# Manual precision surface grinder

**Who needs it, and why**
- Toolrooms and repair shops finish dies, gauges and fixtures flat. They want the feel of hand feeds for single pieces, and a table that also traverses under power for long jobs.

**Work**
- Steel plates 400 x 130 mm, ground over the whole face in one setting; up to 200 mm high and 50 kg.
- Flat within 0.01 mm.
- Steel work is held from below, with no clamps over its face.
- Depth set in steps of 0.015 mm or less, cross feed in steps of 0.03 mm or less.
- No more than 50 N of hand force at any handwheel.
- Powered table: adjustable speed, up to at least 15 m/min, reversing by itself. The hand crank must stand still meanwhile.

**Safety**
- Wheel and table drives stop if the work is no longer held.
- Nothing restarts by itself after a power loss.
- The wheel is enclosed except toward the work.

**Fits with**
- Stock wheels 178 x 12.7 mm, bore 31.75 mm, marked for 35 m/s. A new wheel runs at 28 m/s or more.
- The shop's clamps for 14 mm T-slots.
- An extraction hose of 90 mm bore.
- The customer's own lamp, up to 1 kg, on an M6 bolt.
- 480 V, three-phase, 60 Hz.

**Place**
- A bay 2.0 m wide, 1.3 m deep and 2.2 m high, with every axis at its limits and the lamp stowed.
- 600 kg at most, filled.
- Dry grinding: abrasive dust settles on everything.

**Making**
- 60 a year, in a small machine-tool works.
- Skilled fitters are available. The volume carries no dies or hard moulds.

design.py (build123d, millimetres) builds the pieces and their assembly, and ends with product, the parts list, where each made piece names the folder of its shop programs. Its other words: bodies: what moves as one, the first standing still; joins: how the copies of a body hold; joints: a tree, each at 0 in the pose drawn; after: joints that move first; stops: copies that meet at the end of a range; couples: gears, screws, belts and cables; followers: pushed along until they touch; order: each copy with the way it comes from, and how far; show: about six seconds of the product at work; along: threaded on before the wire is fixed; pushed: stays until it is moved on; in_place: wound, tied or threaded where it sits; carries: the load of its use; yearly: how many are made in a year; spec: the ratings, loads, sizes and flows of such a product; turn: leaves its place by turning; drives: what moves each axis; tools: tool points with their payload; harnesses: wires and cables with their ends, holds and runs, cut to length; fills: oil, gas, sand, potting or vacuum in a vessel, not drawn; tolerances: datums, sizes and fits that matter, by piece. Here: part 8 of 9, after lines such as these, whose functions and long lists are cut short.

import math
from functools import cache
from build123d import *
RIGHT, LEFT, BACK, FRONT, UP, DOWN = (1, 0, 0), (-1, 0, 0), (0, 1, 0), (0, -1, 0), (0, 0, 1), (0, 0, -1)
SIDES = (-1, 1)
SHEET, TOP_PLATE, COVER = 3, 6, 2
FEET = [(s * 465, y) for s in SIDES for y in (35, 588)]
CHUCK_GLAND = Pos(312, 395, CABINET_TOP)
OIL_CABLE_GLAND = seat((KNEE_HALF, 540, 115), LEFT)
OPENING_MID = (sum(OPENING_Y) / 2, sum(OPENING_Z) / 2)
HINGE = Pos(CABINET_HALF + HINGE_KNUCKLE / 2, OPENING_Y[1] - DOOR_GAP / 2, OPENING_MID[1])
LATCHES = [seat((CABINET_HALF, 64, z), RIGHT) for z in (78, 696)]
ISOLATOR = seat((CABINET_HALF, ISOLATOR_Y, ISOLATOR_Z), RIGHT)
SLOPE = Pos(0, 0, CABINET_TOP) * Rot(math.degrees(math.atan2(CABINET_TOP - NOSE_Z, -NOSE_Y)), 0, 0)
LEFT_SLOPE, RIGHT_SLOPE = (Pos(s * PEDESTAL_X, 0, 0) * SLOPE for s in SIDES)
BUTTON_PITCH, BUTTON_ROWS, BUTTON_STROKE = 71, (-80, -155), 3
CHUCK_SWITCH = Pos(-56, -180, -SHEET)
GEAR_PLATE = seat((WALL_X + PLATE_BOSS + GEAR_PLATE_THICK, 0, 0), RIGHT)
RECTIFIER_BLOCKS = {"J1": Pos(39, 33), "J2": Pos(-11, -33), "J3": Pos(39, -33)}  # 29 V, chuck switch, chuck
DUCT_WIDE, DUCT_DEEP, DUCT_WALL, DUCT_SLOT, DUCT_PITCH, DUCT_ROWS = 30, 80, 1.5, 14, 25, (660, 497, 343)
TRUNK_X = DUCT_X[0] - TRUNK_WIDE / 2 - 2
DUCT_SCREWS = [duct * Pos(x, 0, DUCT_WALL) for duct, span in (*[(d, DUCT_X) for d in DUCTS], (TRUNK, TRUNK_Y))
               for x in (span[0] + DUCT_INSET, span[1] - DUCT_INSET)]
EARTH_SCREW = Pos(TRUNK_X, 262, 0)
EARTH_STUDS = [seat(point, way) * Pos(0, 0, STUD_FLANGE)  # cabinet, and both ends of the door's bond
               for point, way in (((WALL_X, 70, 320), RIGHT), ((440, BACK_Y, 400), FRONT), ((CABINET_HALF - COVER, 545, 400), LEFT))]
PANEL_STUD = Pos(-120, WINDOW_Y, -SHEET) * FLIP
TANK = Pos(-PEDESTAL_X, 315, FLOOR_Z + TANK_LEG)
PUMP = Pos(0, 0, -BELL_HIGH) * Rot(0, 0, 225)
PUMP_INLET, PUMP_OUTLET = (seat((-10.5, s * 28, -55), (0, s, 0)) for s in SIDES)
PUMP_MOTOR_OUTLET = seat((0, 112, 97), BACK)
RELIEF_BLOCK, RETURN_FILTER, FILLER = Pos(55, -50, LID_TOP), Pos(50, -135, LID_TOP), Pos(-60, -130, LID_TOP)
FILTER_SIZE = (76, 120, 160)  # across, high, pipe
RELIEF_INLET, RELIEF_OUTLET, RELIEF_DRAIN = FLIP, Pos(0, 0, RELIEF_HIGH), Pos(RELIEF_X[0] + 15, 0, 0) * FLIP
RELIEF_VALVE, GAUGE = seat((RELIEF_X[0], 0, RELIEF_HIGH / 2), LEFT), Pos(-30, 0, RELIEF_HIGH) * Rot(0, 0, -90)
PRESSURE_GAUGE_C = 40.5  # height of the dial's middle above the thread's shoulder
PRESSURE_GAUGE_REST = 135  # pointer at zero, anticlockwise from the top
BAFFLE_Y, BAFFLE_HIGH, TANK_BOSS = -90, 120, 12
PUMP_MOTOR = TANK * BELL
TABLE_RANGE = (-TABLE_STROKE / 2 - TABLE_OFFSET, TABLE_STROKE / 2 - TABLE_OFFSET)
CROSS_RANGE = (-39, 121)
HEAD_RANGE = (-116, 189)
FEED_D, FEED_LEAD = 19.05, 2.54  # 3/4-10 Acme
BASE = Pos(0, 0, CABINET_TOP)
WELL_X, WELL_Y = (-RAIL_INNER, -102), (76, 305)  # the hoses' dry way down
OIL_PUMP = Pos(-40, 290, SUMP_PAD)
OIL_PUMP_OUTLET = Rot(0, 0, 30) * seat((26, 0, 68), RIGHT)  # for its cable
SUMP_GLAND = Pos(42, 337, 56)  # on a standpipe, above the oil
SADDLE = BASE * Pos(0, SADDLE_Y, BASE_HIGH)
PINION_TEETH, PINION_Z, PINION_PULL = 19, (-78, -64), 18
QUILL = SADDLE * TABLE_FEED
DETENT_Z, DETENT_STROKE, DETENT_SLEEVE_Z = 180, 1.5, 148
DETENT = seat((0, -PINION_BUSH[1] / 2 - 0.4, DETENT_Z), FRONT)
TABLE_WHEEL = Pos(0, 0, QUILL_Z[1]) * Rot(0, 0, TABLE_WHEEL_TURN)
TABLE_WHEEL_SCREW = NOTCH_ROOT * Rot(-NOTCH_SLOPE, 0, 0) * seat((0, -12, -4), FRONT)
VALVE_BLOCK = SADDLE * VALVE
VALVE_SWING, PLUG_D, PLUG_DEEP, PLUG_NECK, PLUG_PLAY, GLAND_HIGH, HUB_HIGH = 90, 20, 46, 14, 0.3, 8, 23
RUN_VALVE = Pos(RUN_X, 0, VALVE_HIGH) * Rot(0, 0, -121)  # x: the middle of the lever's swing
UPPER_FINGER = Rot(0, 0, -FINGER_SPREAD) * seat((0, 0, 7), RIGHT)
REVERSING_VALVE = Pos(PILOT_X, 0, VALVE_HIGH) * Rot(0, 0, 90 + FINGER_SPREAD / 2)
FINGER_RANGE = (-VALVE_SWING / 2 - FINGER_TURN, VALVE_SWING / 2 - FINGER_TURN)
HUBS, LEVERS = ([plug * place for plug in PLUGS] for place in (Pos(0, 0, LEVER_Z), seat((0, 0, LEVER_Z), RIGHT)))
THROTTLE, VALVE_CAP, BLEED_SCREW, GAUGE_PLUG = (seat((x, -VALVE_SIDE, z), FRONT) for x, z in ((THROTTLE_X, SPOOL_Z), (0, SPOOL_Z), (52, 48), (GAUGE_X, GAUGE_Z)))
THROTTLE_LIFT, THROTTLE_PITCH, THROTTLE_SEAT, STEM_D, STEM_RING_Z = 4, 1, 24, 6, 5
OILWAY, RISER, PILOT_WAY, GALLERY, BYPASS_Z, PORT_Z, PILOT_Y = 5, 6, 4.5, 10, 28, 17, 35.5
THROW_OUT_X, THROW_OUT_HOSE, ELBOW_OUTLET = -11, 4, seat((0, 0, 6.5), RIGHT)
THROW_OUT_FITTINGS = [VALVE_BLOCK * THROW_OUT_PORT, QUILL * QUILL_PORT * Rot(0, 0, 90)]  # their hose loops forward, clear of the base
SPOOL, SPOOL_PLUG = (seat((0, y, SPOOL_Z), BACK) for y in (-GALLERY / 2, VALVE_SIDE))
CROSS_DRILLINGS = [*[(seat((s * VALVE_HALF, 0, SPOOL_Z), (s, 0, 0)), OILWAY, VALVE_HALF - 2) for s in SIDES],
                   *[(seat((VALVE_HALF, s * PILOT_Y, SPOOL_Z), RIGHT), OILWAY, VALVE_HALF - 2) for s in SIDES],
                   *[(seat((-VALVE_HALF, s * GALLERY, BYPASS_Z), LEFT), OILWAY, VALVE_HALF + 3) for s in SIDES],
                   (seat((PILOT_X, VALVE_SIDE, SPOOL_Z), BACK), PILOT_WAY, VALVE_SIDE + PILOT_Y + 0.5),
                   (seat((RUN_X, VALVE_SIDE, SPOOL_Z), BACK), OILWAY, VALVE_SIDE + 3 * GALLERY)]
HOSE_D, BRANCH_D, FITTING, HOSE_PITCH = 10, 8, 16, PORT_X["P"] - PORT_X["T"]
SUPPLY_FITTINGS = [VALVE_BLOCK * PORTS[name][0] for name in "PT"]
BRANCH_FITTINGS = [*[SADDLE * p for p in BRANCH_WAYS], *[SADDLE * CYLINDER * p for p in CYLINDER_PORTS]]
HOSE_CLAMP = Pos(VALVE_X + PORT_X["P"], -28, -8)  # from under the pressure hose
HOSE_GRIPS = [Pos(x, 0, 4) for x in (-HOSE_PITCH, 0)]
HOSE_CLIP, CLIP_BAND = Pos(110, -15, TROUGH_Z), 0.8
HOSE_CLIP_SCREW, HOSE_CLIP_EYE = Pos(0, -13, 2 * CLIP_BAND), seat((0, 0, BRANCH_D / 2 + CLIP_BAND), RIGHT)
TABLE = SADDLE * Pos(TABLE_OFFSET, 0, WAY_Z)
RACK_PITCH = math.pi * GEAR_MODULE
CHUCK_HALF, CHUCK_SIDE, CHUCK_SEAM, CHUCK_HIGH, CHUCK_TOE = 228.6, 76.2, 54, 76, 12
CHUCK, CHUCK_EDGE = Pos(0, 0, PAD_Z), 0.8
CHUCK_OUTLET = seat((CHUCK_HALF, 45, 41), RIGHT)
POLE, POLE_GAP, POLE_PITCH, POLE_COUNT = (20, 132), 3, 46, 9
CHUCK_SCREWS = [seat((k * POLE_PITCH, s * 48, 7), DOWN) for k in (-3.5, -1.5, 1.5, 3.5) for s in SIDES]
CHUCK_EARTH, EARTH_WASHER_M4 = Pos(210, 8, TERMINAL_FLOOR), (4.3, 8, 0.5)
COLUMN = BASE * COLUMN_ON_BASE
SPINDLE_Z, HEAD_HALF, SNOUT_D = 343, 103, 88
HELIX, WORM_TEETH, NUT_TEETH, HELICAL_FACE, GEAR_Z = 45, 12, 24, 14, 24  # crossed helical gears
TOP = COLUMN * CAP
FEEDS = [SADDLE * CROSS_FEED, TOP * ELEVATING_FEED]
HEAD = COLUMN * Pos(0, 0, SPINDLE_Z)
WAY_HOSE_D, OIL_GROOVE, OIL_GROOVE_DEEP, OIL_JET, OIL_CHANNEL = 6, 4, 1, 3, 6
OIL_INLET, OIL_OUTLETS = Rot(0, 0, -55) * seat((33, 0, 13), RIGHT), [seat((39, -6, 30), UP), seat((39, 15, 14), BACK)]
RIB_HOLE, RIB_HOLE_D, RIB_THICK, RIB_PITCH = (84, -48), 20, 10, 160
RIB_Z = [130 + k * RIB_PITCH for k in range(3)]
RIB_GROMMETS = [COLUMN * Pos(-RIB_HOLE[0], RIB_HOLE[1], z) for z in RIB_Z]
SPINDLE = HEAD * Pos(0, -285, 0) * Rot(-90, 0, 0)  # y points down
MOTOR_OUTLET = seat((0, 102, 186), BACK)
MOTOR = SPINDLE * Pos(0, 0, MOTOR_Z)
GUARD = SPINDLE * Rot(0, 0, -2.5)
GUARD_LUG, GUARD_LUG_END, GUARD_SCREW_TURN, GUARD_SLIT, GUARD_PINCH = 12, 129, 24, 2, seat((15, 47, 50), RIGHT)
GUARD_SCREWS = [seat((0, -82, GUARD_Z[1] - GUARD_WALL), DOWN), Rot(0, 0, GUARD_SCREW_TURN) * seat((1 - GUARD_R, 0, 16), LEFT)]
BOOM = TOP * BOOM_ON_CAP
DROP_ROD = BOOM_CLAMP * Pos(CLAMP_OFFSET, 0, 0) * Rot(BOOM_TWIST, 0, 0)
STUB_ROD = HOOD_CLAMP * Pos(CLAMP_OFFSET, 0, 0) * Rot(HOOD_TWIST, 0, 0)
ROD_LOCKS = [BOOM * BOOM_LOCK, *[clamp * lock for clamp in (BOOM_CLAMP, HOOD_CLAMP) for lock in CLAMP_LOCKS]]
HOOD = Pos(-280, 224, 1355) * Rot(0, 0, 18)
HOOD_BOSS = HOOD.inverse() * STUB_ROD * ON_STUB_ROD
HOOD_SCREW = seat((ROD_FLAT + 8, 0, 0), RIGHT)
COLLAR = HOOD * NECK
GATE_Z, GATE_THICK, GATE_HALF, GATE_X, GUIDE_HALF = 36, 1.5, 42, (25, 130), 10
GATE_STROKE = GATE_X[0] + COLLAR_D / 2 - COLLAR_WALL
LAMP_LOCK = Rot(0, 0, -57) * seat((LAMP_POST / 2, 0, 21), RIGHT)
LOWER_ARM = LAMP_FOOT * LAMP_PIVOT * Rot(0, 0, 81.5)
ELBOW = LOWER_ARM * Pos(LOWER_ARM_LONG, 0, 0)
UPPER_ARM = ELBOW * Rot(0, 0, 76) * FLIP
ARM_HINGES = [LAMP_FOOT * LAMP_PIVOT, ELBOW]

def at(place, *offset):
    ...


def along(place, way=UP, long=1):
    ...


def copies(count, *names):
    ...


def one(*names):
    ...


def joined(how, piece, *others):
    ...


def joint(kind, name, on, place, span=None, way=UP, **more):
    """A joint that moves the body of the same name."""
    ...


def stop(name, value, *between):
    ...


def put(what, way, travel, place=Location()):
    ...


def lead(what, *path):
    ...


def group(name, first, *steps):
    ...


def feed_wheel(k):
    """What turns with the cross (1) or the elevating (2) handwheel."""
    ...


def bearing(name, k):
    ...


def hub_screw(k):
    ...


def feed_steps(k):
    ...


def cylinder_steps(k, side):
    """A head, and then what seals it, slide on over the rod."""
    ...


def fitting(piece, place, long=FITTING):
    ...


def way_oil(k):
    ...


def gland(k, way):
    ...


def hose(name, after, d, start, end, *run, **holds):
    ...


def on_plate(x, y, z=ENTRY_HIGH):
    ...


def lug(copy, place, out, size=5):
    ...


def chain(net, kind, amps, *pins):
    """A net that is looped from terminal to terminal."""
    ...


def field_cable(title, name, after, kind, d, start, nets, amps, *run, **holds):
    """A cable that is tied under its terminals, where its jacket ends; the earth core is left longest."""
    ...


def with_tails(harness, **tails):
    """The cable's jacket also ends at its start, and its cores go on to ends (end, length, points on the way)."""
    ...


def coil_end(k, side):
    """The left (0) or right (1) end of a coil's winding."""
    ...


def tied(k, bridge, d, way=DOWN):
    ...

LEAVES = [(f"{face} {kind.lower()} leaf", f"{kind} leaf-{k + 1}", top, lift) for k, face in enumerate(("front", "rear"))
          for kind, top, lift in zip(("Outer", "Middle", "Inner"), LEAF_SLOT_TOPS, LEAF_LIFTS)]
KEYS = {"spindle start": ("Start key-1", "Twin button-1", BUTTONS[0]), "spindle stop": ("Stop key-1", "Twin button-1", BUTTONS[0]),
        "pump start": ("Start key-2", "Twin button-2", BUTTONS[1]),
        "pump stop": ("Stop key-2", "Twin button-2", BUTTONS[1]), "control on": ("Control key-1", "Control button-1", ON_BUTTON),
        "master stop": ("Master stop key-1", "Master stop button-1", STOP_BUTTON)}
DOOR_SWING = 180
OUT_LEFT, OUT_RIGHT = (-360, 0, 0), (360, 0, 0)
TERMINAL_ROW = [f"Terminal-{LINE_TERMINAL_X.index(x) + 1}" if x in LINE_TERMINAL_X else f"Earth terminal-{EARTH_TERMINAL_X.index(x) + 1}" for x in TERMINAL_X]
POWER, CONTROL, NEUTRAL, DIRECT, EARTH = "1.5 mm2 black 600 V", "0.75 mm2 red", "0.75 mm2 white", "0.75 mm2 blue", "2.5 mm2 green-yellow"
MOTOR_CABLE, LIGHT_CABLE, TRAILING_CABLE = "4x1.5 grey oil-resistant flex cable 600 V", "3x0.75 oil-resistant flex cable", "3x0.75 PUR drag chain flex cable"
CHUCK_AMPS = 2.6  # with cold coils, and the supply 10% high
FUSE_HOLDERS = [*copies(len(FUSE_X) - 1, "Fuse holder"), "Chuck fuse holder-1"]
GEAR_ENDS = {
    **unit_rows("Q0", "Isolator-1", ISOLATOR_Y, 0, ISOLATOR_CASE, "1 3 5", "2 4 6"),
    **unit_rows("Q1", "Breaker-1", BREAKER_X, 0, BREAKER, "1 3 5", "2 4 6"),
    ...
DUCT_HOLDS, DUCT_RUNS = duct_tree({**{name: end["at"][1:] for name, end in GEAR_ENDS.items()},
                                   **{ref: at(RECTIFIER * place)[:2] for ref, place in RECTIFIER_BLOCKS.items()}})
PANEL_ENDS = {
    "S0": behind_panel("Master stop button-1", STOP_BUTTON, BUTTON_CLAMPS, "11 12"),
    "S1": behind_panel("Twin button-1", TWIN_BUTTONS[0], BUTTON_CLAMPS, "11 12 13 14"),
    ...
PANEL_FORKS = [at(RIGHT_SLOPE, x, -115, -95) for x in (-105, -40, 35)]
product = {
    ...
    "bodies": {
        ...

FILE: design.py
        "saddle": [*one("Saddle", "Oil cup", "Pinion quill", "Pinion bush", "Quill screw", "Detent plunger", "Bearing retainer"), *copies(3, "Retainer screw"),
                   *one("Vee wiper", "Vee wiper plate", "Flat wiper", "Flat wiper plate"), *copies(4, "Wiper screw"), *copies(2, "Oilway plug"), "Way oil fitting-5",
                   *one("Table cylinder", "Left cylinder head", "Right cylinder head", "Hose clamp", "Hose clip", "Hose clip screw"),
                   *copies(2, "Cylinder O-ring", "Cylinder plug", "Rod seal", "Rod gland", "Rod wiper", "Feed bearing outer ring", "Hose clamp screw"),
                   *one("Valve block", "Throttle bonnet", "Valve cap", "Bleed screw", "Gauge plug", "Valve gasket", "Spool plug", "Bonnet O-ring", "Valve cap O-ring"),
                   *one("Bleed seal ring", "Bleed seal lip"), *copies(2, "Supply fitting", "Valve gland", "Saddle keep"), *copies(4, "Saddle keep screw"),
                   "Quill O-ring-1", *copies(2, "Throw-out fitting", "Cylinder dowel"), *copies(4, "Keep disc spring"),
                   *copies(4, "Cylinder screw", "Valve gland screw", "Valve block screw", "Branch fitting"), *copies(len(CROSS_DRILLINGS), "Drilling plug")],
        "cross wheel": [*one("Cross screw", "Cross stop washer", "Cross stop bolt"), *feed_wheel(1)],
        "table": [*one("Table", "Rack", "Piston", "Piston O-ring", "Piston rod", "Tail rod", "Rod bracket", "Rod nut", "Dog rail", "Dog", "High dog", "Spark shield"),
                  *copies(4, "Rack screw", "Dog rail screw"), *copies(3, "Rod bracket screw"), *copies(2, "Dog nut", "Dog screw", "Shield bolt"),
                  *one("Chuck body", "Chuck top", "Chuck earth washer", "Chuck earth screw"),
                  *copies(POLE_COUNT, "Pole filler", "Floor liner", "Coil former", "Chuck coil", "Coil potting"),
                  *copies(len(CHUCK_SCREWS), "Chuck screw"), *copies(POLE_COUNT, "Chuck pole"), "Chuck gland-2", *one("Chuck rating plate", "Back rail"),
                  *copies(2, "Plate pin", "Back rail screw", "Chuck clamp", "Clamp nut", "Clamp washer", "Clamp bolt")],
        "table wheel": one("Pinion shaft", "Table handwheel", "Table handwheel screw", "Table handle"),
        "wheel pull": one("Detent sleeve", "Sleeve O-ring", "Shaft O-ring"),
        "detent": one("Detent ball"),
        "run valve": one("Run plug", "Plug O-ring", "Valve hub", "Stop pin", "Lever screw", "Run lever", "Ball knob"),
        "reversing valve": ["Reversing plug-1", "Plug O-ring-2", "Reversing hub-1", "Stop pin-2", "Lever screw-2", "Reversing finger-1", "Upper finger-1"],
        "spool": one("Spool"),
        "throttle": one("Throttle needle", "Needle O-ring", "Throttle knob", "Throttle knob screw"),
        "head": [*one("Spindle housing", "Elevating screw", "Elevating screw pin", "Gib", "Gib screw", "Gib jack screw", "Wheel guard", "Guard pinch screw"),
                 *one("Spindle sleeve", "Front outer spacer", "Rear outer spacer", "Nose cap", "Motor flange", "Spindle motor"),
                 *copies(2, "Keep plate", "Cartridge screw", "Snout leaf", "Front bearing outer ring", "Rear bearing outer ring"), *copies(2, "Guard screw", "Guard cover screw"),
                 *one("Guard cover", "Guard cover cap"),
                 *copies(4, "Keep screw", "Nose cap screw", "Motor flange screw", "Spindle motor screw")],
        "elevating nut": one("Elevating nut", "Thrust shaft washer"),
        "elevating wheel": ["Elevating shaft-1", *feed_wheel(2)],
        "spindle": [*one("Spindle", "Front inner spacer", "Rear inner spacer", "Front lock nut", "Rear lock nut", "Spindle key", "Spindle hub", "Spindle spider",
                         "Spindle motor hub", "Spindle motor shaft", "Wheel adapter", "Grinding wheel", "Wheel nut", "Nose nut"),
                    *copies(2, "Front bearing inner ring", "Rear bearing inner ring", "Blotter"), "Hub screw-3", "Hub screw-4"],
        "pump": [*one("Pump motor shaft", "Pump motor hub", "Pump spider", "Pump hub", "Gear pump shaft"), *copies(2, "Hub screw")],
        "gauge": one("Gauge pointer"),
        **{name: [leaf] for name, leaf, _, _ in LEAVES},
        "gate": one("Gate blade"),
        "door": [*one("Door", "Hinge door leaf", "Isolator bezel", "Isolator nut", "Warning plate"), *copies(2, "Latch body", "Latch nut", "Door rib"),
                 *copies(5, "Hinge screw", "Hinge nut"), "Earth stud-3", "Earth washer-3", "Earth nut-3"],
        "lower latch": ["Latch spindle-1", "Latch cam-1"],
        "upper latch": ["Latch spindle-2", "Latch cam-2"],
        "isolator handle": one("Isolator handle"),
        "isolator": one("Isolator shaft"),
        **{name: [key] for name, (key, _, _) in KEYS.items()},
        "chuck switch": one("Chuck switch knob"),
        "lower arm": ["Lower arm-1", "Arm eye-1", "Arm eye-2", "Friction washer-2", "Arm bolt-2", "Arm washer-2", "Arm nut-2"],
        "upper arm": ["Upper arm-1", "Arm eye-3", "Arm eye-4"],
    },
    "joins": [
        *joined("weld", "Back panel-1", *one("Left side", "Right side", "Left floor", "Right floor", "Top plate", "Left wall", "Right wall")),
        *joined("weld", "Top plate-1", *one("Left side", "Right side", "Left front", "Right front", "Knee panel", "Left wall", "Right wall"), *copies(2, "Bolting bar")),
        *joined("weld", "Left wall-1", *one("Left front", "Left floor", "Knee panel")),
        *joined("weld", "Right wall-1", *one("Right front", "Right floor", "Knee panel"), *copies(4, "Plate boss")),
        *joined("weld", "Left side-1", *one("Left front", "Left floor")),
        *joined("weld", "Right side-1", *one("Right front", "Right floor", "Door frame")),
        *joined("weld", "Left floor-1", "Foot pad-1", "Foot pad-2"),
        *joined("weld", "Right floor-1", "Foot pad-3", "Foot pad-4"),
        *joined("weld", "Tank shell-1", "Tank baffle-1", *copies(2, "Tank end", "Tank boss")),
        *joined("weld", "Tank lid-1", "Tank boss-3", "Tank boss-4"),
        *joined("weld", "Right wall-1", "Tie bar-1", "Tie bar-4", "Earth stud-1"),
        *joined("weld", "Back panel-1", "Tie bar-2", "Tie bar-3", "Earth stud-2"),
        *joined("weld", "Door-1", *copies(2, "Door rib"), "Earth stud-3"),  # spot and stud welds
        *joined("press", "Button panel-1", "Panel stud-1", *copies(4, "Panel nut")),
        *joined("press", "Left side-1", *copies(6, "Side cover nut")),
        *joined("press", "Door-1", *copies(5, "Hinge nut")),
        *joined("press", "Right side-1", *copies(10, "Hinge nut")[5:]),
        *joined("press", "Left floor-1", *copies(4, "Tank nut")),
        *joined("press", "Tank shell-1", *copies(4, "Lid nut")),
        *joined("press", "Top plate-1", *one("Top grommet", "Blanking plug")),
        *[[lid, body, "snap"] for lid, body in zip([*copies(3, "Duct lid"), "Trunk lid-1"], [*copies(3, "Duct"), "Trunk duct-1"])],
        *joined("glue", "Door frame-1", "Door seal-1"),
        *joined("glue", "Door-1", "Warning plate-1"),
        *joined("glue", "Column cover-1", "Name plate-1"),
        *joined("glue", "Button panel-1", *copies(4, "Legend plate")),
        *[join for k in range(1, POLE_COUNT + 1) for join in (
            *joined("glue", f"Chuck coil-{k}", f"Coil former-{k}"), *joined("glue", f"Coil potting-{k}", "Chuck body-1", f"Chuck coil-{k}", f"Floor liner-{k}"),
            *joined("glue", f"Pole filler-{k}", "Chuck top-1", f"Chuck pole-{k}"))],
        *joined("press", "Chuck body-1", *copies(2, "Plate pin")),
        *[[f"Rod wiper-{k}", f"Rod gland-{k}", "press"] for k in (1, 2)],
        *joined("snap", "DIN rail-1", *one("Isolator", "Breaker"), *FUSE_HOLDERS),
        *joined("snap", "DIN rail-2", "Control relay-1", *copies(2, "Contactor", "Overload relay")),
        *joined("snap", "DIN rail-3", "Chuck relay-1", *TERMINAL_ROW, *copies(2, "End stop")),
        *joined("press", "Pinion quill-1", "Pinion bush-1"),
        *joined("press", "Valve hub-1", "Stop pin-1"),
        *joined("press", "Reversing hub-1", "Stop pin-2"),
        *joined("glue", "Reversing hub-1", "Upper finger-1"),
        *joined("press", "Saddle-1", *copies(2, "Cylinder dowel")),
        *joined("glue", "Column cap-1", *copies(2, "Oil spout")),
        *joined("press", "Column-1", *copies(2, "Column dowel", "Cap dowel")),
        *joined("press", "Column cap-1", "Tail bush-1"),
        *joined("press", "Elevating nut-1", "Thrust shaft washer-1"),
        *joined("press", "Spindle housing-1", "Elevating screw pin-1"),
        *joined("weld", "Guard cover-1", "Guard cover cap-1"),
        *joined("glue", "Screw tube-1", *one("Column cap", "Tube plug")),
        *joined("glue", "Lower arm-1", "Arm eye-1", "Arm eye-2"),
        *joined("glue", "Upper arm-1", "Arm eye-3", "Arm eye-4"),
    ],
    "joints": [
        joint("slide", "saddle", "frame", SADDLE, CROSS_RANGE, BACK),
        joint("hinge", "cross wheel", "saddle", FEEDS[0], [360 * v / FEED_LEAD for v in CROSS_RANGE], DOWN),
        joint("slide", "table", "saddle", TABLE, TABLE_RANGE, RIGHT, lifts_off=True),
        joint("slide", "wheel pull", "saddle", QUILL, (0, PINION_PULL), holds_by=one("Detent ball", "Detent sleeve")),
        joint("hinge", "table wheel", "wheel pull", QUILL),
        joint("slide", "detent", "saddle", QUILL * DETENT, (0, DETENT_STROKE)),
        joint("hinge", "run valve", "saddle", VALVE_BLOCK * RUN_VALVE, (-VALVE_SWING, 0), holds_by=one("Plug O-ring", "Valve block")),
        joint("hinge", "reversing valve", "saddle", VALVE_BLOCK * REVERSING_VALVE, FINGER_RANGE, holds_by=["Plug O-ring-2", "Valve block-1"]),
        joint("slide", "spool", "saddle", VALVE_BLOCK * SPOOL, (0, GALLERY), holds_by="load"),
        joint("screw", "throttle", "saddle", VALVE_BLOCK * THROTTLE, (-360 * THROTTLE_LIFT / THROTTLE_PITCH, 0), pitch=THROTTLE_PITCH,
              holds_by=one("Needle O-ring", "Throttle bonnet")),
        joint("slide", "head", "frame", HEAD, HEAD_RANGE),
        joint("hinge", "elevating nut", "frame", TOP),
        joint("hinge", "elevating wheel", "frame", FEEDS[1], [360 * v / FEED_LEAD * NUT_TEETH / WORM_TEETH for v in HEAD_RANGE],
              holds_by=one("Drag screw", "Elevating shaft")),
        joint("hinge", "spindle", "head", SPINDLE),
        joint("hinge", "pump", "frame", PUMP_MOTOR),
        joint("hinge", "gauge", "frame", TANK * RELIEF_BLOCK * GAUGE * Pos(0, 0, PRESSURE_GAUGE_C), (0, 2 * PRESSURE_GAUGE_REST), BACK, holds_by="load"),
        *[joint("slide", name, "frame", HEAD, (-lift, SPINDLE_Z + HEAD_RANGE[1] + SNOUT_D / 2 - top - lift)) for name, _, top, lift in LEAVES],
        joint("slide", "gate", "frame", COLLAR * Pos(0, 0, GATE_Z), (-GATE_STROKE, 0), RIGHT, holds_by=one("Gate lock", "Gate blade")),
        joint("hinge", "door", "frame", HINGE, (0, DOOR_SWING), after={"lower latch": -90, "upper latch": 90}),
        joint("hinge", "lower latch", "door", LATCHES[0], (-90, 0)),
        joint("hinge", "upper latch", "door", LATCHES[1], (0, 90)),
        joint("hinge", "isolator handle", "door", ISOLATOR, (-90, 0)),
        joint("hinge", "isolator", "frame", ISOLATOR, (-90, 0)),
        *[joint("slide", name, "frame", RIGHT_SLOPE * place, (-BUTTON_STROKE, 0)) for name, (_, _, place) in KEYS.items()],
        joint("hinge", "chuck switch", "frame", RIGHT_SLOPE * CHUCK_SWITCH, (-45, 45)),
        joint("hinge", "lower arm", "frame", ARM_HINGES[0], (-90, 0), holds_by=["Friction washer-1", "Arm eye-1"]),
        joint("hinge", "upper arm", "lower arm", ARM_HINGES[1], (-197, 0), holds_by=["Friction washer-2", "Arm eye-3"]),
    ],
    "stops": [
        stop("saddle", CROSS_RANGE[0], "Cross stop washer-1", "Cross nut-1"),
        stop("saddle", CROSS_RANGE[1], "Cross screw-1", "Cross nut-1"),
        *[stop("table", v, "Piston-1", f"{side} cylinder head-1") for v, side in zip(TABLE_RANGE, ("Left", "Right"))],
        *[stop("head", v, "Spindle housing-1", "Column-1") for v in HEAD_RANGE],
        stop("wheel pull", 0, "Table handwheel-1", "Pinion quill-1"),
        stop("wheel pull", PINION_PULL, "Pinion shaft-1", "Pinion quill-1"),
        *[stop("run valve", v, "Stop pin-1", "Valve gland-1") for v in (-VALVE_SWING, 0)],
        *[stop("reversing valve", v, "Stop pin-2", "Valve gland-2") for v in FINGER_RANGE],
        stop("spool", 0, "Spool-1", "Valve cap-1"),
        stop("spool", GALLERY, "Spool-1", "Spool plug-1"),
        stop("gate", -GATE_STROKE, "Gate blade-1", "Hood collar-1"),
        stop("gate", 0, "Gate blade-1", "Gate guide-1"),
    ],
    "couples": [
        {"follows": "saddle", "drive": "cross wheel", "ratio": FEED_LEAD / 360, "between": ["Cross nut-1", "Cross screw-1"]},
        # pushed in, the handwheel drives the table; pulled out, it stands still while the table runs on oil
        {"follows": "table wheel", "drive": "table", "ratio": -360 / (RACK_PITCH * PINION_TEETH), "between": ["Pinion shaft-1", "Rack-1"]},
        {"follows": "elevating nut", "drive": "elevating wheel", "ratio": -WORM_TEETH / NUT_TEETH, "between": ["Elevating nut-1", "Elevating shaft-1"]},
        {"follows": "head", "drive": "elevating nut", "ratio": -FEED_LEAD / 360, "between": ["Elevating screw-1", "Elevating nut-1"]},
    ],
    "followers": [
        *[{"joint": name, "between": [leaf, "Spindle housing-1"], "pushed": True} for name, leaf, _, _ in LEAVES],
        {"joint": "reversing valve", "between": ["Reversing finger-1", "Dog-1"], "pushed": True},
        {"joint": "reversing valve", "between": ["Upper finger-1", "High dog-1"], "pushed": True},
        {"joint": "detent", "between": one("Detent ball", "Detent sleeve"), "toward": -1},
        {"joint": "isolator", "between": ["Isolator shaft-1", "Isolator handle-1"], "pushed": True},
    ],
    "drives": [
        {"joint": "spindle", "by": one("Spindle motor", "Spindle motor shaft"), "rated": 3.05, "peak": 7.5, "speed": 3450 * 6},
        {"joint": "pump", "by": one("Pump motor", "Pump motor shaft"), "rated": 2.08, "peak": 4.5, "speed": 1700 * 6},
        {"joint": "table", "by": one("Table cylinder", "Piston"), "rated": 530, "peak": 530, "speed": 310},  # 14 bar and 7 l/min on 378 mm2
    ],
    "tools": [{"on": "Chuck top-1", "at": at(TABLE * CHUCK, 0, 0, CHUCK_HIGH), "payload_kg": 50}, {"on": "Wheel adapter-1", "at": at(SPINDLE), "payload_kg": 1}],
    "carries": [{"on": ["Chuck top-1"], "newtons": 500}],
    "fills": [{"in": "Tank shell-1", "of": "mineral oil", "litres": 13}, {"in": "Base-1", "of": "mineral oil", "litres": 6}],
    # Supply: 480 V, three-phase, 60 Hz, 4 A: supply cord, lower back gland, terminals, isolator Q0, breaker Q1.
    # Spindle motor, 2.1 A: contactor K1, overload relay B1, terminals, spindle motor cable through the upper back gland.
    # Pump motor, 0.9 A: contactor K2, overload relay B2, terminals, pump motor cable through the inner walls.
    # Control, 115 V 0.7 A, one side earthed: fuses F1 and F2, transformer T1, fuse F3. The black button S3 pulls in the relay K0, which holds
    # itself and feeds the twin buttons S1 and S2; the red button S0 drops it with both contactors. Each overload relay drops its own contactor.
    # Way oil pump, 115 V 0.2 A: on with K0, before either motor can start; its cable passes the right wall and the sump's standpipe.
    # Chuck, 24 V DC 2.3 A: the 29 V tap X3 of T1, its own fuse F4, rectifier board, switch S4, the coil of K3, terminals, chuck cable through the top.
    # It is fed ahead of S0, so a stop keeps the work held. The contact of K3 lies ahead of S1 and S2: without the chuck's full current, spindle and table
    # stop and can't be started.
    # S4 joins 11-14 and 21-24 to hold, and 11-12 and 21-22 to release with a ninth of the current, reversed.
    # Earth: the earth terminals clamp on their rail; wires go on to plate, cabinet, button panel and transformer, and from the cabinet to the door.
    # The isolator's handle stands at off; turned on, the blade of its shaft lies across the slot in the bezel's back, and locks the door.
    "harnesses": [
        {"name": "Cabinet wiring", "after": "Mounting plate screw-1",
         "ends": {**GEAR_ENDS, **PANEL_ENDS, **{ref: {"board": "Rectifier board-1", "ref": ref} for ref in RECTIFIER_BLOCKS},
                  "plate": lug("Earth screw-1", GEAR_PLATE * EARTH_SCREW, UP), "cabinet": lug("Earth stud-1", EARTH_STUDS[0], UP),
                  "panel": lug("Panel stud-1", RIGHT_SLOPE * PANEL_STUD * Pos(0, 0, SHEET), along(SLOPE, BACK))},
         "holds": {**DUCT_HOLDS, **{f"fork {k + 1}": {"at": point, "along": list(RIGHT)} for k, point in enumerate(PANEL_FORKS)},
                   "tie": tied(4, 2, 14, FRONT)},
         "runs": [*DUCT_RUNS, {"via": ["trunk 3", 0, "trunk 2", 0, "trunk 1"], "in": "Trunk duct-1"}, ["trunk 3", 78, "plate"],
                  {"via": ["trunk 3", 0, *[on_plate(x, DUCT_ROWS[2] + DUCT_PITCH, 18) for x in (TRUNK_X, EARTH_STUDS[0].position.Y)], "cabinet"], "dressed": True},
                  {"via": ["trunk 1", 0, on_plate(TRUNK_X, 716), "tie"], "cover": "spiral", "dressed": True},
                  {"via": ["tie", 125, "fork 1"], "cover": "spiral"}, {"via": ["fork 1", 68, "fork 2", 78, "fork 3"], "cover": "ties"},
                  ["fork 1", 105, "panel"], ["fork 1", 75, "S1"], ["fork 1", 105, "S4"], ["fork 2", 80, "S3"], ["fork 3", 75, "S0"], ["fork 3", 75, "S2"]],
         "wires": [*[wire for k, (top, foot) in enumerate(("12", "34", "56")) for wire in (
                       *chain(f"L{k + 1}", POWER, 3.4, f"supply {k + 1}.1", f"Q0 top.{top}"),
                       *chain(f"1L{k + 1}", POWER, 3.4, f"Q0 foot.{foot}", f"Q1 top.{top}"),
                       *chain(f"2L{k + 1}", POWER, 3.4, f"Q1 foot.{foot}", f"K1 top.{top}", f"K2 top.{top}"),
                       *chain(f"3L{k + 1}", POWER, 2.1, f"K1 foot.{foot}", f"B1 top.{top}"),
                       *chain(f"4L{k + 1}", POWER, 0.9, f"K2 foot.{foot}", f"B2 top.{top}"),
                       *chain("UVW"[k] + "1", POWER, 2.1, f"B1 foot.{foot}", f"spindle {k + 1}.1"),
                       *chain("UVW"[k] + "2", POWER, 0.9, f"B2 foot.{foot}", f"pump {k + 1}.1"))],
                   *chain("2L1", POWER, 0.4, "K2 top.1", "F1 foot.2"), *chain("H1", POWER, 0.4, "F1 top.1", "T1 top.H1"),
                   *chain("2L2", POWER, 0.4, "K2 top.3", "F2 foot.2"), *chain("H4", POWER, 0.4, "F2 top.1", "T1 top.H4"),
                   *chain("X1", CONTROL, 0.7, "T1 foot.X1", "F3 foot.2"), *chain("X3", CONTROL, CHUCK_AMPS, "T1 foot.X3", "F4 foot.2"),
                   *chain("L", CONTROL, CHUCK_AMPS, "J1.1", "F4 top.1"), *chain("CONTROL", CONTROL, 0.7, "F3 top.1", "S0.11"),
                   *chain("READY", CONTROL, 0.5, "S0.12", "K0 top.13", "S3.13"),
                   *chain("ON", CONTROL, 0.5, "S3.14", "K0 foot.14", "K0 top.A1", "K3.13", "oil 1.1"),
                   *chain("HELD", CONTROL, 0.3, "K3.14", "S1.11", "S2.11"),
                   *[wire for k in (1, 2) for wire in (
                       *chain(f"HOLD{k}", CONTROL, 0.3, f"S{k}.12", f"K{k} top.13", f"S{k}.13"),
                       *chain(f"RUN{k}", CONTROL, 0.3, f"S{k}.14", f"K{k} foot.14", f"B{k} top.95"),
                       *chain(f"COIL{k}", CONTROL, 0.3, f"B{k} foot.96", f"K{k} top.A1"))],
                   *chain("N", NEUTRAL, 0.5, "T1 foot.X2", "K0 foot.A2", "K2 foot.A2", "K1 foot.A2", "oil 2.1"),
                   *chain("N", NEUTRAL, CHUCK_AMPS, "T1 foot.X2B", "J1.2"),
                   *[[net, f"J2.{k + 1}", f"S4.{pin}", DIRECT, CHUCK_AMPS]
                     for k, (net, pin) in enumerate((("RELEASE", 22), ("DC+", 14), ("DC-", 24), ("DC-", 12), ("CHUCK+", 11), ("CHUCK-", 21)))],
                   *chain("CHUCK+", DIRECT, CHUCK_AMPS, "J3.2", "K3.A1"), *chain("MAGNET", DIRECT, CHUCK_AMPS, "K3.A2", "chuck 1.1"),
                   *chain("CHUCK-", DIRECT, CHUCK_AMPS, "J3.1", "chuck 2.1"),
                   *chain("PE", EARTH, 0, "supply PE.1", "cabinet.1"), *chain("PE", EARTH, 0, "pump PE.1", "plate.1"),
                   *chain("PE", "1.5 mm2 green-yellow", 0, "oil PE.1", "panel.1"), *chain("PE", "1.5 mm2 green-yellow", 0, "chuck PE.1", "T1 foot.PE"),
                   *chain("PE>N", "1.5 mm2 green-yellow", 0, "spindle PE.1", "T1 foot.X2B")]},
        {"name": "Door bond", "after": "@door",
         "ends": {"cabinet": lug("Earth stud-2", EARTH_STUDS[1], DOWN), "door": lug("Earth stud-3", EARTH_STUDS[2], DOWN)},
         "runs": [["cabinet", 300, [440, 560, 300], "door"]], "wires": chain("PE", "2.5 mm2 green-yellow flex", 0, "cabinet.1", "door.1")},
        field_cable("Supply cord", "supply", "Mounting plate screw-1", MOTOR_CABLE, 10, {"by": "open", "at": [246, 820, 8], "out": list(FRONT)},
                    ("L1", "L2", "L3"), 3.4, 192, "gland", 515, [246, 450, 48], [246, 290, 55], gland=gland(2, FRONT)),
        field_cable("Pump motor cable", "pump", "Mounting plate screw-1", MOTOR_CABLE, 10,
                    {"on": "Pump motor-1", "by": "lead", "at": at(PUMP_MOTOR * PUMP_MOTOR_OUTLET), "out": list(BACK)},
                    ("U2", "V2", "W2"), 0.9, 210, [-325, 570, 360], "left", 515, "right", 445, [258, 530, 80], [250, 420, 78], [246, 305, 85],
                    left=gland(3, RIGHT), right=gland(4, RIGHT)),
        field_cable("Way oil pump cable", "oil", "Small gland-2", LIGHT_CABLE, 6,
                    {"on": "Way oil pump-1", "by": "lead", "at": at(BASE * OIL_PUMP * OIL_PUMP_OUTLET, 0, 0, 8), "out": along(OIL_PUMP_OUTLET)},
                    ("ON", "N"), 0.2, 80, "sump", 845, at(BASE * SUMP_GLAND, 0, 0, -120), [110, 520, 170], "wall", 350, [244, 505, 112], [244, 330, 108],
                    sump={"by": "Small gland-2", "at": at(BASE * SUMP_GLAND, 0, 0, 10), "along": list(DOWN)},
                    wall={"by": "Small gland-1", "at": at(OIL_CABLE_GLAND, 0, 0, 10), "along": list(RIGHT)}),
        with_tails(field_cable("Chuck cable", "chuck", "Chuck earth screw-1", TRAILING_CABLE, 6.5,
                               {"by": "strip", "at": at(TABLE * CHUCK * CHUCK_OUTLET, 0, 0, -10), "along": list(LEFT), "body": "table"}, ("MAGNET", "CHUCK-"), CHUCK_AMPS,
                               20, "outlet", 1112, [360, 245, 1080], [400, 295, 1010], [440, 260, 890], [525, 190, 790], [545, 230, 700], [535, 315, 765],
                               [445, 330, 850], [340, 375, 865], "gland", 305, [320, 480, 690], "upper", 360, "lower", 440, [315, 520, 100], [270, 370, 95],
                               outlet={"by": "Chuck gland-2", "at": at(TABLE * CHUCK * CHUCK_OUTLET, 0, 0, 10), "along": list(RIGHT)},
                               gland={"by": "Chuck gland-1", "at": at(CHUCK_GLAND, 0, 0, 10), "along": list(DOWN)}, upper=tied(2, 1, 6.5), lower=tied(3, 1, 6.5)),
                   plus=(coil_end(POLE_COUNT, 1), 140, at(TABLE * CHUCK, 208, -20, 44), at(TABLE * CHUCK, 200, -65, 46)),
                   minus=(coil_end(1, 0), 565, at(TABLE * CHUCK, 210, -20, 38), *[at(TABLE * CHUCK, x, -65, 33) for x in (195, 0, -180)]),
                   earth=(lug("Chuck earth screw-1", TABLE * CHUCK * CHUCK_EARTH, BACK, 4), 35)),
        *[{"name": f"Coil link {k}", "after": "Chuck earth screw-1", "ends": {"left": coil_end(k, 1), "right": coil_end(k + 1, 0)}, "runs": [["left", 42, "right"]],
           "wires": chain(f"LINK{k}", "0.5 mm2 blue PTFE", CHUCK_AMPS, "left.1", "right.1")} for k in range(1, POLE_COUNT)],
        field_cable("Spindle motor cable", "spindle", "@cartridge", MOTOR_CABLE, 10,
                    {"on": "Spindle motor-1", "by": "lead", "at": at(MOTOR * MOTOR_OUTLET, 0, 0, 28), "out": list(DOWN)}, ("U1", "V1", "W1"), 2.1,
                    1130, [10, 755, 800], [40, 790, 450], [160, 830, 350], [275, 770, 460], "gland", 290, [280, 580, 430], "lower", 368, [278, 530, 130], [256, 385, 118],
                    gland=gland(1, FRONT), lower=tied(3, -1, 10)),
        hose("Pump hose", "Relief block screw-1", HOSE_D, fitting("Pump fitting-1", PUMP_MOTOR * PUMP * PUMP_OUTLET),
             fitting("Relief fitting-1", TANK * RELIEF_BLOCK * RELIEF_INLET), 169),
        hose("Pressure hose", "Valve block screw-1", HOSE_D, fitting("Relief fitting-2", TANK * RELIEF_BLOCK * RELIEF_OUTLET), fitting("Supply fitting-1", SUPPLY_FITTINGS[0]),
             232, "wall", 505, "clamp", 124, wall=gland(6, RIGHT), clamp={"by": "Hose clamp-1", "at": at(SADDLE * HOSE_CLAMP * HOSE_GRIPS[1]), "along": list(UP)}),
        hose("Return hose", "Valve block screw-1", HOSE_D, fitting("Return filter-1", TANK * RETURN_FILTER, TANK_BOSS + FILTER_SIZE[1]),
             fitting("Supply fitting-2", SUPPLY_FITTINGS[1]),
             160, "wall", 490, "clamp", 124, wall=gland(5, RIGHT), clamp={"by": "Hose clamp-1", "at": at(SADDLE * HOSE_CLAMP * HOSE_GRIPS[0]), "along": list(UP)}),
        hose("Left cylinder hose", "Valve block screw-1", BRANCH_D, fitting("Branch fitting-1", BRANCH_FITTINGS[0]), fitting("Branch fitting-3", BRANCH_FITTINGS[2]), 245,
             [-91, 110, 961], [-120, 144, 960]),
        hose("Right cylinder hose", "Hose clip screw-1", BRANCH_D, fitting("Branch fitting-2", BRANCH_FITTINGS[1]), fitting("Branch fitting-4", BRANCH_FITTINGS[3]),
             258, [-53, 110, 961], [-24, 144, 960], "clip", 129, clip={"by": "Hose clip-1", "at": at(SADDLE * HOSE_CLIP * HOSE_CLIP_EYE), "along": list(RIGHT)}),
        hose("Throw-out hose", "Valve block screw-1", THROW_OUT_HOSE,
             *[fitting(f"Throw-out fitting-{k + 1}", p * ELBOW_OUTLET) for k, p in enumerate(THROW_OUT_FITTINGS)], 192),
        hose("Sump oil hose", "Way oil pump screw-1", WAY_HOSE_D, way_oil(1), way_oil(3), 140),
        hose("Saddle oil hose", "@saddle", WAY_HOSE_D, way_oil(4), way_oil(5), 540, at(BASE, 35, 270, -85), at(BASE, -35, 232, -110), at(BASE, -105, 192, -80),
             at(BASE, sum(WELL_X) / 2, 178, -5)),
        hose("Column oil hose", "Way oil fitting-6", WAY_HOSE_D, way_oil(2), way_oil(6), 385, at(BASE, 0, 420, 38), at(COLUMN, -12, -10, 5),
             "rib 1", RIB_PITCH, "rib 2", RIB_PITCH, "rib 3", 171,
             **{f"rib {k + 1}": {"by": f"Rib grommet-{k + 1}", "at": at(place), "along": list(UP)} for k, place in enumerate(RIB_GROMMETS)}),
    ],
    "order": [
        # cabinet
        {"put": ["Back panel-1"]},
        put(["Tie bar-2", "Tie bar-3"], FRONT, 50),
        put(one("Left wall", "Right wall"), FRONT, 100),
        group("left floor", "Left floor-1", put(copies(4, "Tank nut"), DOWN, 20)),
        put("@left floor", FRONT, 850),
        put("Right floor-1", FRONT, 850),
        put(copies(4, "Foot pad"), UP, 800),
        put("Earth stud-2", FRONT, 800),
        put([*copies(4, "Plate boss"), "Tie bar-1", "Tie bar-4", "Earth stud-1"], RIGHT, 320),
        put(one("Left front", "Right front", "Knee panel"), FRONT, 350),
        group("top", "Top plate-1", put(copies(2, "Bolting bar"), DOWN, 30)),
        put("@top", UP, 50),
        group("left side", "Left side-1", put(copies(6, "Side cover nut"), RIGHT, 50)),
        put("@left side", LEFT, 60),
        group("right side", "Right side-1", put(copies(10, "Hinge nut")[5:], LEFT, 50), put("Door frame-1", LEFT, 50)),
        put("@right side", RIGHT, 60),
        put(copies(4, "Levelling foot"), DOWN, 60),
        *[lead(f"Foot nut-{k + 1}", (0, 0, 60), (0, math.copysign(60, OPENING_MID[0] - y), 0), (math.copysign(100, x), 0, 0)) for k, (x, y) in enumerate(FEET)],
        put("Oval plate-1", UP, 100, SLOPE),
        put(copies(2, "Oval plate screw"), UP, 100, SLOPE),
        put(one("Chuck gland", "Blanking plug"), UP, 30),
        put("Top grommet-1", DOWN, 800),
        put(copies(2, "Wall gland"), BACK, 30),
        *[lead(f"Wall gland-{k + 3}", (-s * 30, 0, 0), (0, 0, -400)) for k, s in enumerate(SIDES)],
        put(["Wall gland-5", "Wall gland-6"], LEFT, 360),
        lead(copies(2, "Gland nut"), (0, -100, 0), (0, 0, 60), OUT_RIGHT),
        lead("Small gland-1", (-60, 0, 0), (0, 0, -200)),
        put("Small gland nut-1", RIGHT, 320),
        *[lead(f"Gland nut-{k + 3}", (s * 60, 0, 0), (0, -60, 0), (s * 300, 0, 0)) for k, s in enumerate(SIDES)],
        lead(["Gland nut-5", "Gland nut-6"], (30, 0, 0), (0, 60, 0), (0, 0, -550)),
        # hydraulic unit
        group("pump motor", one("Pump motor", "Pump motor shaft"), put("Pump motor hub-1", DOWN, 40), hub_screw(1),
              put("Pump spider-1", DOWN, 40), put("Pump hub-1", DOWN, 40)),
        group("pump set", "Bell housing-1", put("@pump motor", UP, 90), put(copies(4, "Pump motor screw"), DOWN, 100), put(one("Gear pump", "Gear pump shaft"), DOWN, 40),
              put(copies(4, "Pump screw"), DOWN, 120), hub_screw(2),
              put("Suction strainer-1", UP, 60, PUMP * PUMP_INLET), put("Pump fitting-1", UP, 60, PUMP * PUMP_OUTLET)),
        group("relief block", "Relief block-1", put(one("Relief fitting", "Spill pipe"), DOWN, 20), put("Relief fitting-2", UP, 20), put("Relief valve-1", LEFT, 40)),
        group("tank lid", "Tank lid-1", put(["Tank boss-3", "Tank boss-4"], UP, 20), put("@pump set", UP, 200), put(copies(4, "Bell screw"), UP, 250),
              put("@relief block", UP, 130), put(copies(2, "Relief block screw"), UP, 70), put(one("Gauge stem", "Gauge case", "Gauge dial", "Gauge pointer"), UP, 30),
              put(one("Return filter", "Filler breather"), UP, 400)),

        group("hydraulic unit", "Tank shell-1", put(copies(4, "Lid nut"), DOWN, 230), put("Tank baffle-1", UP, 230), put(copies(2, "Tank boss"), LEFT, 40),
              put("Tank end-1", FRONT, 30), put("Tank end-2", BACK, 30), put(one("Level glass", "Tank drain plug"), LEFT, 40),
              put("Tank gasket-1", UP, 30), put(copies(4, "Lid spacer"), UP, 30), put("@tank lid", UP, 200), put(copies(4, "Lid screw"), UP, 30)),
        lead("@hydraulic unit", (0, 0, 40), OUT_LEFT),
        *[lead(copies(4, "Tank screw")[k::2], (0, 0, 60), OUT_LEFT) for k in range(2)],
        # electrics
        group("button panel", "Button panel-1", put(["Panel stud-1", *copies(4, "Legend plate")], UP, 30, SLOPE), put(copies(4, "Panel nut"), DOWN, 30, SLOPE),
              *[put(f"Earth {name}-4", DOWN, 30, SLOPE) for name in ("washer", "nut")],
              *[put([f"{name}-{k}" for name in ("Twin button", "Start key", "Stop key")], UP, 70, SLOPE) for k in (1, 2)],
              put(one("Control button", "Control key"), UP, 70, SLOPE),
              put(one("Master stop button", "Master stop key"), UP, 70, SLOPE), put(one("Chuck switch", "Chuck switch knob"), UP, 70, SLOPE),
              put([*copies(4, "Button nut"), "Chuck switch nut-1"], DOWN, 60, SLOPE)),
        lead("@button panel", along(SLOPE, DOWN, 30), (0, 10, -165), (0, 250, 0), OUT_RIGHT),
        put(copies(4, "Panel screw"), UP, 100, SLOPE),
        group("switchgear", "Mounting plate-1", put([*copies(3, "DIN rail"), "Earth washer-5"], RIGHT, 30), put([*copies(6, "DIN rail screw"), "Earth screw-1"], RIGHT, 30),
              put(FUSE_HOLDERS, FRONT, 350), put("Breaker-1", FRONT, 300), put(one("Isolator", "Isolator shaft"), FRONT, 200),
              put(["Control relay-1", *copies(2, "Contactor", "Overload relay")], FRONT, 400),
              *[put(name, BACK, 230) for name in ("End stop-1", *TERMINAL_ROW, "End stop-2", "Chuck relay-1")], put([*copies(3, "Duct"), "Trunk duct-1"], RIGHT, 100),
              put(copies(len(DUCT_SCREWS), "Duct screw"), RIGHT, 100),
              put("Transformer-1", RIGHT, 300), put(copies(4, "Transformer screw", "Board post"), RIGHT, 300), put("Rectifier board-1", RIGHT, 300),
              put(copies(4, "Board screw"), RIGHT, 300)),
        put("@switchgear", RIGHT, 320),
        put(copies(4, "Mounting plate screw"), RIGHT, 320),
        *[put(f"Earth {name}-1", RIGHT, 320) for name in ("washer", "nut")],
        put(copies(3, "Duct lid"), RIGHT, 320),
        put("Trunk lid-1", RIGHT, 320),
        # base and column
        group("base", "Base-1", put("Way oil fitting-3", UP, 130), put("Way oil fitting-4", DOWN, 20), put(["Sump drain plug-1", "Level glass-2"], BACK, 20)),
        put("@base", UP, 50),
        *[lead(copies(4, name)[2 * k:2 * k + 2], (0, 0, 45), (s * 80, 0, 0), (0, 0, 120)) for name in ("Base washer", "Base bolt") for k, s in enumerate(SIDES)],
        group("way oil pump", "Way oil pump-1", put("Way oil fitting-1", UP, 70), put("Way oil fitting-2", BACK, 50), put("Way oil filter-1", UP, 40, OIL_INLET)),
        put("@way oil pump", UP, 150),
        put([*copies(2, "Way oil pump screw"), "Small gland-2"], UP, 150),
        put("Cross nut-1", UP, 50),
        put(copies(2, "Cross nut screw"), UP, 80),
        put("Hose cover-1", UP, 200),
        lead(copies(2, "Hose cover screw"), (20, 0, 0), (0, 0, 80)),
        put("Column-1", UP, 60),
        lead(["Column bolt-1", "Column bolt-2", "Column dowel-1"], (0, 0, 200), (0, -150, 0)),
        lead(["Column bolt-3", "Column bolt-4", "Column dowel-2"], (0, 0, 60), (0, 150, 0)),
        *[lead(name, (0, 0, 20), (RIB_HOLE[0], 0, 0), (0, -80, 0)) for name in copies(len(RIB_Z), "Rib grommet")],
        put("Spindle housing-1", FRONT, 200),
        lead("Way oil fitting-6", (0, 0, -20), (0, -80, 0)),
        put("Sump cover-1", UP, 50),
        put(copies(4, "Sump screw"), UP, 80),
        group("gib", "Gib-1", put("Gib jack screw-1", UP, 20)),
        put("@gib", BACK, 150),
        lead("Gib screw-1", (0, 0, 40), (0, 150, 0)),
        put("Elevating screw-1", UP, 260),
        put("Elevating screw pin-1", BACK, 150),
        put(copies(2, "Keep plate"), BACK, 150),
        put(copies(4, "Keep screw"), BACK, 150),
        put(one("Thrust housing washer", "Cap port O-ring"), UP, 200),
        group("elevating nut", "Elevating nut-1", put("Thrust shaft washer-1", DOWN, 40)),  # the bearing comes apart: its tight washer is pressed on at the bench
        put("@elevating nut", UP, 200),
        group("cap", "Column cap-1", put(copies(2, "Oil spout"), LEFT, 100), put(["Oilway plug-3", "Oilway plug-4"], LEFT, 20),
              put("Tail bush-1", RIGHT, 220), put("Elevating shaft-1", RIGHT, 200), *feed_steps(2),
              put("Drag screw-1", BACK, 100), put("Sight glass-1", FRONT, 40)),
        lead("@cap", (0, -3.6, 0), (0, 0, 240)),
        put([*copies(4, "Column cap screw"), *copies(2, "Cap dowel")], UP, 200),
        put("Screw tube-1", UP, 130),
        put("Tube plug-1", UP, 20),
        *[step for name in ("Snout leaf", "Inner leaf", "Middle leaf", "Outer leaf", "Column cover")
          for step in (put(f"{name}-1", FRONT, 120), lead(f"{name}-2", (0, 12, 0), (0, 0, 20), (0, 100, 0)))],
        put([*copies(4, "Column cover screw"), "Name plate-1"], FRONT, 100),
        put(copies(8, "Column cover screw")[4:], BACK, 100),
        # saddle
        group("saddle", "Saddle-1", put("Hose clamp-1", DOWN, 40), put([*copies(2, "Hose clamp screw"), "Way oil fitting-5"], DOWN, 60),
              put("Oilway plug-1", LEFT, 70), put("Oilway plug-2", BACK, 200), put(one("Vee wiper", "Flat wiper"), BACK, 130),
              put(one("Vee wiper plate", "Flat wiper plate"), BACK, 130), put(copies(4, "Wiper screw"), BACK, 130),
              put(copies(2, "Saddle keep"), DOWN, 40), put(copies(4, "Keep disc spring"), DOWN, 40), put(copies(4, "Saddle keep screw"), DOWN, 50)),
        lead("@saddle", (0, -220, 0), (0, 0, 150), (0, -300, 0)),
        put("Oil cup-1", UP, 60),
        put("Cross screw-1", FRONT, 320),
        put("Cross stop washer-1", BACK, 100),
        put("Cross stop bolt-1", BACK, 100),
        *feed_steps(1),
        group("detent sleeve", "Detent sleeve-1", put(one("Sleeve O-ring", "Shaft O-ring"), BACK, 20)),
        group("table feed", "Pinion quill-1", put("Quill O-ring-1", BACK, 40), put("Pinion bush-1", BACK, 40), put("Pinion shaft-1", BACK, 300),
              put("@detent sleeve", FRONT, 100),
              put(one("Detent plunger", "Detent ball"), DOWN, 30),
              put("Table handwheel-1", FRONT, 50), put("Table handwheel screw-1", UP, 25, QUILL * TABLE_WHEEL * TABLE_WHEEL_SCREW), put("Table handle-1", FRONT, 30)),
        put("@table feed", FRONT, 300),
        put(["Quill screw-1", *copies(2, "Throw-out fitting")], DOWN, 30),
        group("piston", "Piston-1", put(one("Piston O-ring", "Piston rod"), LEFT, 40), put("Tail rod-1", RIGHT, 40)),
        group("cylinder", "Table cylinder-1", *[put(f"Cylinder O-ring-{k + 1}", (s, 0, 0), 20) for k, s in enumerate(SIDES)], put("@piston", LEFT, 900),
              *cylinder_steps(1, "Left"), *cylinder_steps(2, "Right")),
        put(copies(2, "Cylinder dowel"), UP, 100),
        put("@cylinder", UP, 100),
        put(copies(4, "Cylinder screw"), UP, 100),
        group("needle", "Throttle needle-1", put("Needle O-ring-1", FRONT, 40)),
        *[group(name.lower(), f"{name}-1", put(f"Plug O-ring-{k + 1}", UP, 50)) for k, name in enumerate(("Run plug", "Reversing plug"))],
        group("hub 1", "Valve hub-1", put("Stop pin-1", DOWN, 20)),
        group("hub 2", "Reversing hub-1", put("Stop pin-2", DOWN, 20), put("Upper finger-1", UP, 20, HUBS[1] * UPPER_FINGER)),
        group("throttle", "Throttle bonnet-1", put("@needle", BACK, 60), put("Throttle knob-1", FRONT, 40), put("Throttle knob screw-1", DOWN, 30)),
        group("valves", "Valve block-1", *[put(f"Drilling plug-{k + 1}", UP, 20, p) for k, (p, _, _) in enumerate(CROSS_DRILLINGS)], put("Spool-1", FRONT, 100),
              put(["Spool plug-1", *copies(2, "Supply fitting", "Branch fitting")], BACK, 20),
              put("@run plug", UP, 60), put("@reversing plug", UP, 60), put(copies(2, "Valve gland"), UP, 50),
              put(copies(4, "Valve gland screw"), UP, 50), put("@hub 1", UP, 40), put("@hub 2", UP, 40), put("Run lever-1", UP, 80, LEVERS[0]),
              put("Ball knob-1", UP, 20, LEVERS[0]), put("Reversing finger-1", UP, 80, LEVERS[1]), put(copies(2, "Lever screw"), UP, 20),
              put(one("Bonnet O-ring", "Valve cap O-ring"), FRONT, 20), put(one("Bleed seal ring", "Bleed seal lip"), FRONT, 100), put("@throttle", FRONT, 100),
              put(one("Valve cap", "Bleed screw", "Gauge plug"), FRONT, 100)),
        put("Valve gasket-1", UP, 150),
        lead("@valves", (0, -FITTING, 0), (0, 0, 150)),
        lead(copies(4, "Valve block screw"), (0, 0, -110), (0, -350, 0)),
        lead("Hose clip-1", (0, -2, 0), (0, 0, 60)),
        put("Hose clip screw-1", UP, 60),
        # table
        group("dog rail", "Dog rail-1", *[put(f"Dog nut-{k + 1}", (s, 0, 0), 100) for k, s in enumerate(SIDES)], put(one("Dog", "High dog"), FRONT, 30),
              put(copies(2, "Dog screw"), FRONT, 40)),
        group("table", "Table-1", put("Rack-1", DOWN, 40), put(copies(4, "Rack screw"), DOWN, 40), put("@dog rail", FRONT, 30),
              put(copies(4, "Dog rail screw"), FRONT, 60)),
        lead("@table", (0, 0, 100), (0, -500, 0)),
        put("Rod bracket-1", LEFT, 40),
        put(copies(3, "Rod bracket screw"), DOWN, 40),
        put("Rod nut-1", LEFT, 30),
        put("Spark shield-1", UP, 50),
        put(copies(2, "Shield bolt"), UP, 300),
        *[lead(f"Clamp nut-{k + 1}", (s * 70, 0, 0), (0, 0, 100)) for k, s in enumerate(SIDES)],
        *[group(f"coil {k + 1}", f"Coil former-{k + 1}", {"put": [f"Chuck coil-{k + 1}"], "in_place": "wound"}) for k in range(POLE_COUNT)],
        group("chuck top", "Chuck top-1",
              put(copies(POLE_COUNT, "Chuck pole"), UP, 30), {"put": copies(POLE_COUNT, "Pole filler"), "in_place": "poured"}),  # on a flat plate
        group("chuck", "Chuck body-1", put(copies(POLE_COUNT, "Floor liner"), UP, 50), *[put(f"@coil {k + 1}", UP, 50) for k in range(POLE_COUNT)],
              put("Chuck gland-2", RIGHT, 30), put("Chuck earth washer-1", UP, 40), put("Chuck earth screw-1", UP, 40),
              {"put": copies(POLE_COUNT, "Coil potting"), "in_place": "poured"}, put("@chuck top", UP, 20), put(copies(len(CHUCK_SCREWS), "Chuck screw"), DOWN, 80),
              put("Chuck rating plate-1", FRONT, 20), put(copies(2, "Plate pin"), FRONT, 20), put("Back rail-1", BACK, 20), put(copies(2, "Back rail screw"), BACK, 20)),
        lead("@chuck", (0, 0, 30), (0, -500, 0)),
        *[put(copies(2, name), UP, 100) for name in ("Chuck clamp", "Clamp washer", "Clamp bolt")],
        # spindle
        group("spindle", "Spindle-1", put(bearing("Front", 2), FRONT, 120), put(one("Front inner spacer", "Front outer spacer"), FRONT, 100),
              put(bearing("Front", 1), FRONT, 100), put("Front lock nut-1", FRONT, 80),
              put(bearing("Rear", 1), BACK, 90), put(one("Rear inner spacer", "Rear outer spacer"), BACK, 80), put(bearing("Rear", 2), BACK, 70),
              put("Rear lock nut-1", BACK, 60), put("Spindle key-1", DOWN, 40), put("Spindle hub-1", BACK, 40), hub_screw(4)),
        group("motor", one("Spindle motor", "Spindle motor shaft"), put("Spindle motor hub-1", FRONT, 40), hub_screw(3), put("Spindle spider-1", FRONT, 40)),
        group("cartridge", "Spindle sleeve-1", put("@spindle", FRONT, 300), put("Nose cap-1", FRONT, 80), put(copies(4, "Nose cap screw"), FRONT, 80),
              put("Motor flange-1", BACK, 20),
              put(copies(4, "Motor flange screw"), BACK, 40), put("@motor", BACK, 100), put(copies(4, "Spindle motor screw"), FRONT, 420)),
        put("@cartridge", BACK, 420),
        put(copies(2, "Cartridge screw"), RIGHT, 100),
        # hood, guard and wheel
        put("Boom bracket-1", LEFT, 50),
        put(copies(2, "Boom bracket screw"), LEFT, 80),
        put("Boom-1", UP, 60, BOOM),
        put("Rod lock-1", UP, 40, ROD_LOCKS[0]),
        group("hood", "Dust hood-1", put("Hood collar-1", UP, 50, COLLAR), put("Gate blade-1", RIGHT, 60, COLLAR), put("Gate guide-1", RIGHT, 120, COLLAR),
              put(copies(2, "Gate guide screw"), RIGHT, 120, COLLAR),
              put("Gate lock-1", DOWN, 30, COLLAR), put("Stub rod-1", DOWN, 150, STUB_ROD), put("Hood screw-1", UP, 40, HOOD * HOOD_BOSS * HOOD_SCREW),
              put("Hood clamp-1", DOWN, 40, STUB_ROD),
              put("Drop rod-1", DOWN, 100, DROP_ROD), put("Boom clamp-1", DOWN, 50, DROP_ROD), *[put(f"Rod lock-{k + 1}", UP, 30, ROD_LOCKS[k]) for k in (2, 3, 4)]),
        put("@hood", UP, 140, BOOM),
        put("Rod lock-2", UP, 40, ROD_LOCKS[1]),
        put("Wheel guard-1", FRONT, 120),
        put("Guard pinch screw-1", UP, 120, GUARD * GUARD_PINCH),
        *[put(f"Guard screw-{k + 1}", UP, 80, GUARD * p) for k, p in enumerate(GUARD_SCREWS)],
        group("wheel", "Wheel adapter-1", put(["Grinding wheel-1", *copies(2, "Blotter")], FRONT, 40), put("Wheel nut-1", FRONT, 30)),
        put("@wheel", FRONT, 60),
        put("Nose nut-1", FRONT, 30),
        group("guard cover", "Guard cover-1", put("Guard cover cap-1", FRONT, 20)),
        put("@guard cover", FRONT, 60),
        put(copies(2, "Guard cover screw"), FRONT, 60),
        # lamp arm
        put("Lamp foot-1", UP, 100),
        put(copies(2, "Lamp foot screw"), UP, 100),
        put("Lamp post-1", UP, 100),
        put("Lamp post screw-1", UP, 60, LAMP_LOCK),
        *[step for k, (name, arm) in enumerate((("Lower arm", LOWER_ARM), ("Upper arm", UPPER_ARM))) for step in (
            group(name.lower(), f"{name}-1", put(f"Arm eye-{2 * k + 1}", LEFT, 40, arm), put(f"Arm eye-{2 * k + 2}", RIGHT, 40, arm)),
            put(f"Friction washer-{k + 1}", UP, 40, arm),
            put(f"@{name.lower()}", UP, 30, arm), put(f"Arm bolt-{k + 1}", DOWN, 50, ELBOW), *[put(f"Arm {piece}-{k + 1}", UP, 40, ELBOW) for piece in ("washer", "nut")])],
        # the cabinet is closed
        put("Side cover-1", LEFT, 30),
        put(copies(6, "Side cover screw"), LEFT, 30),
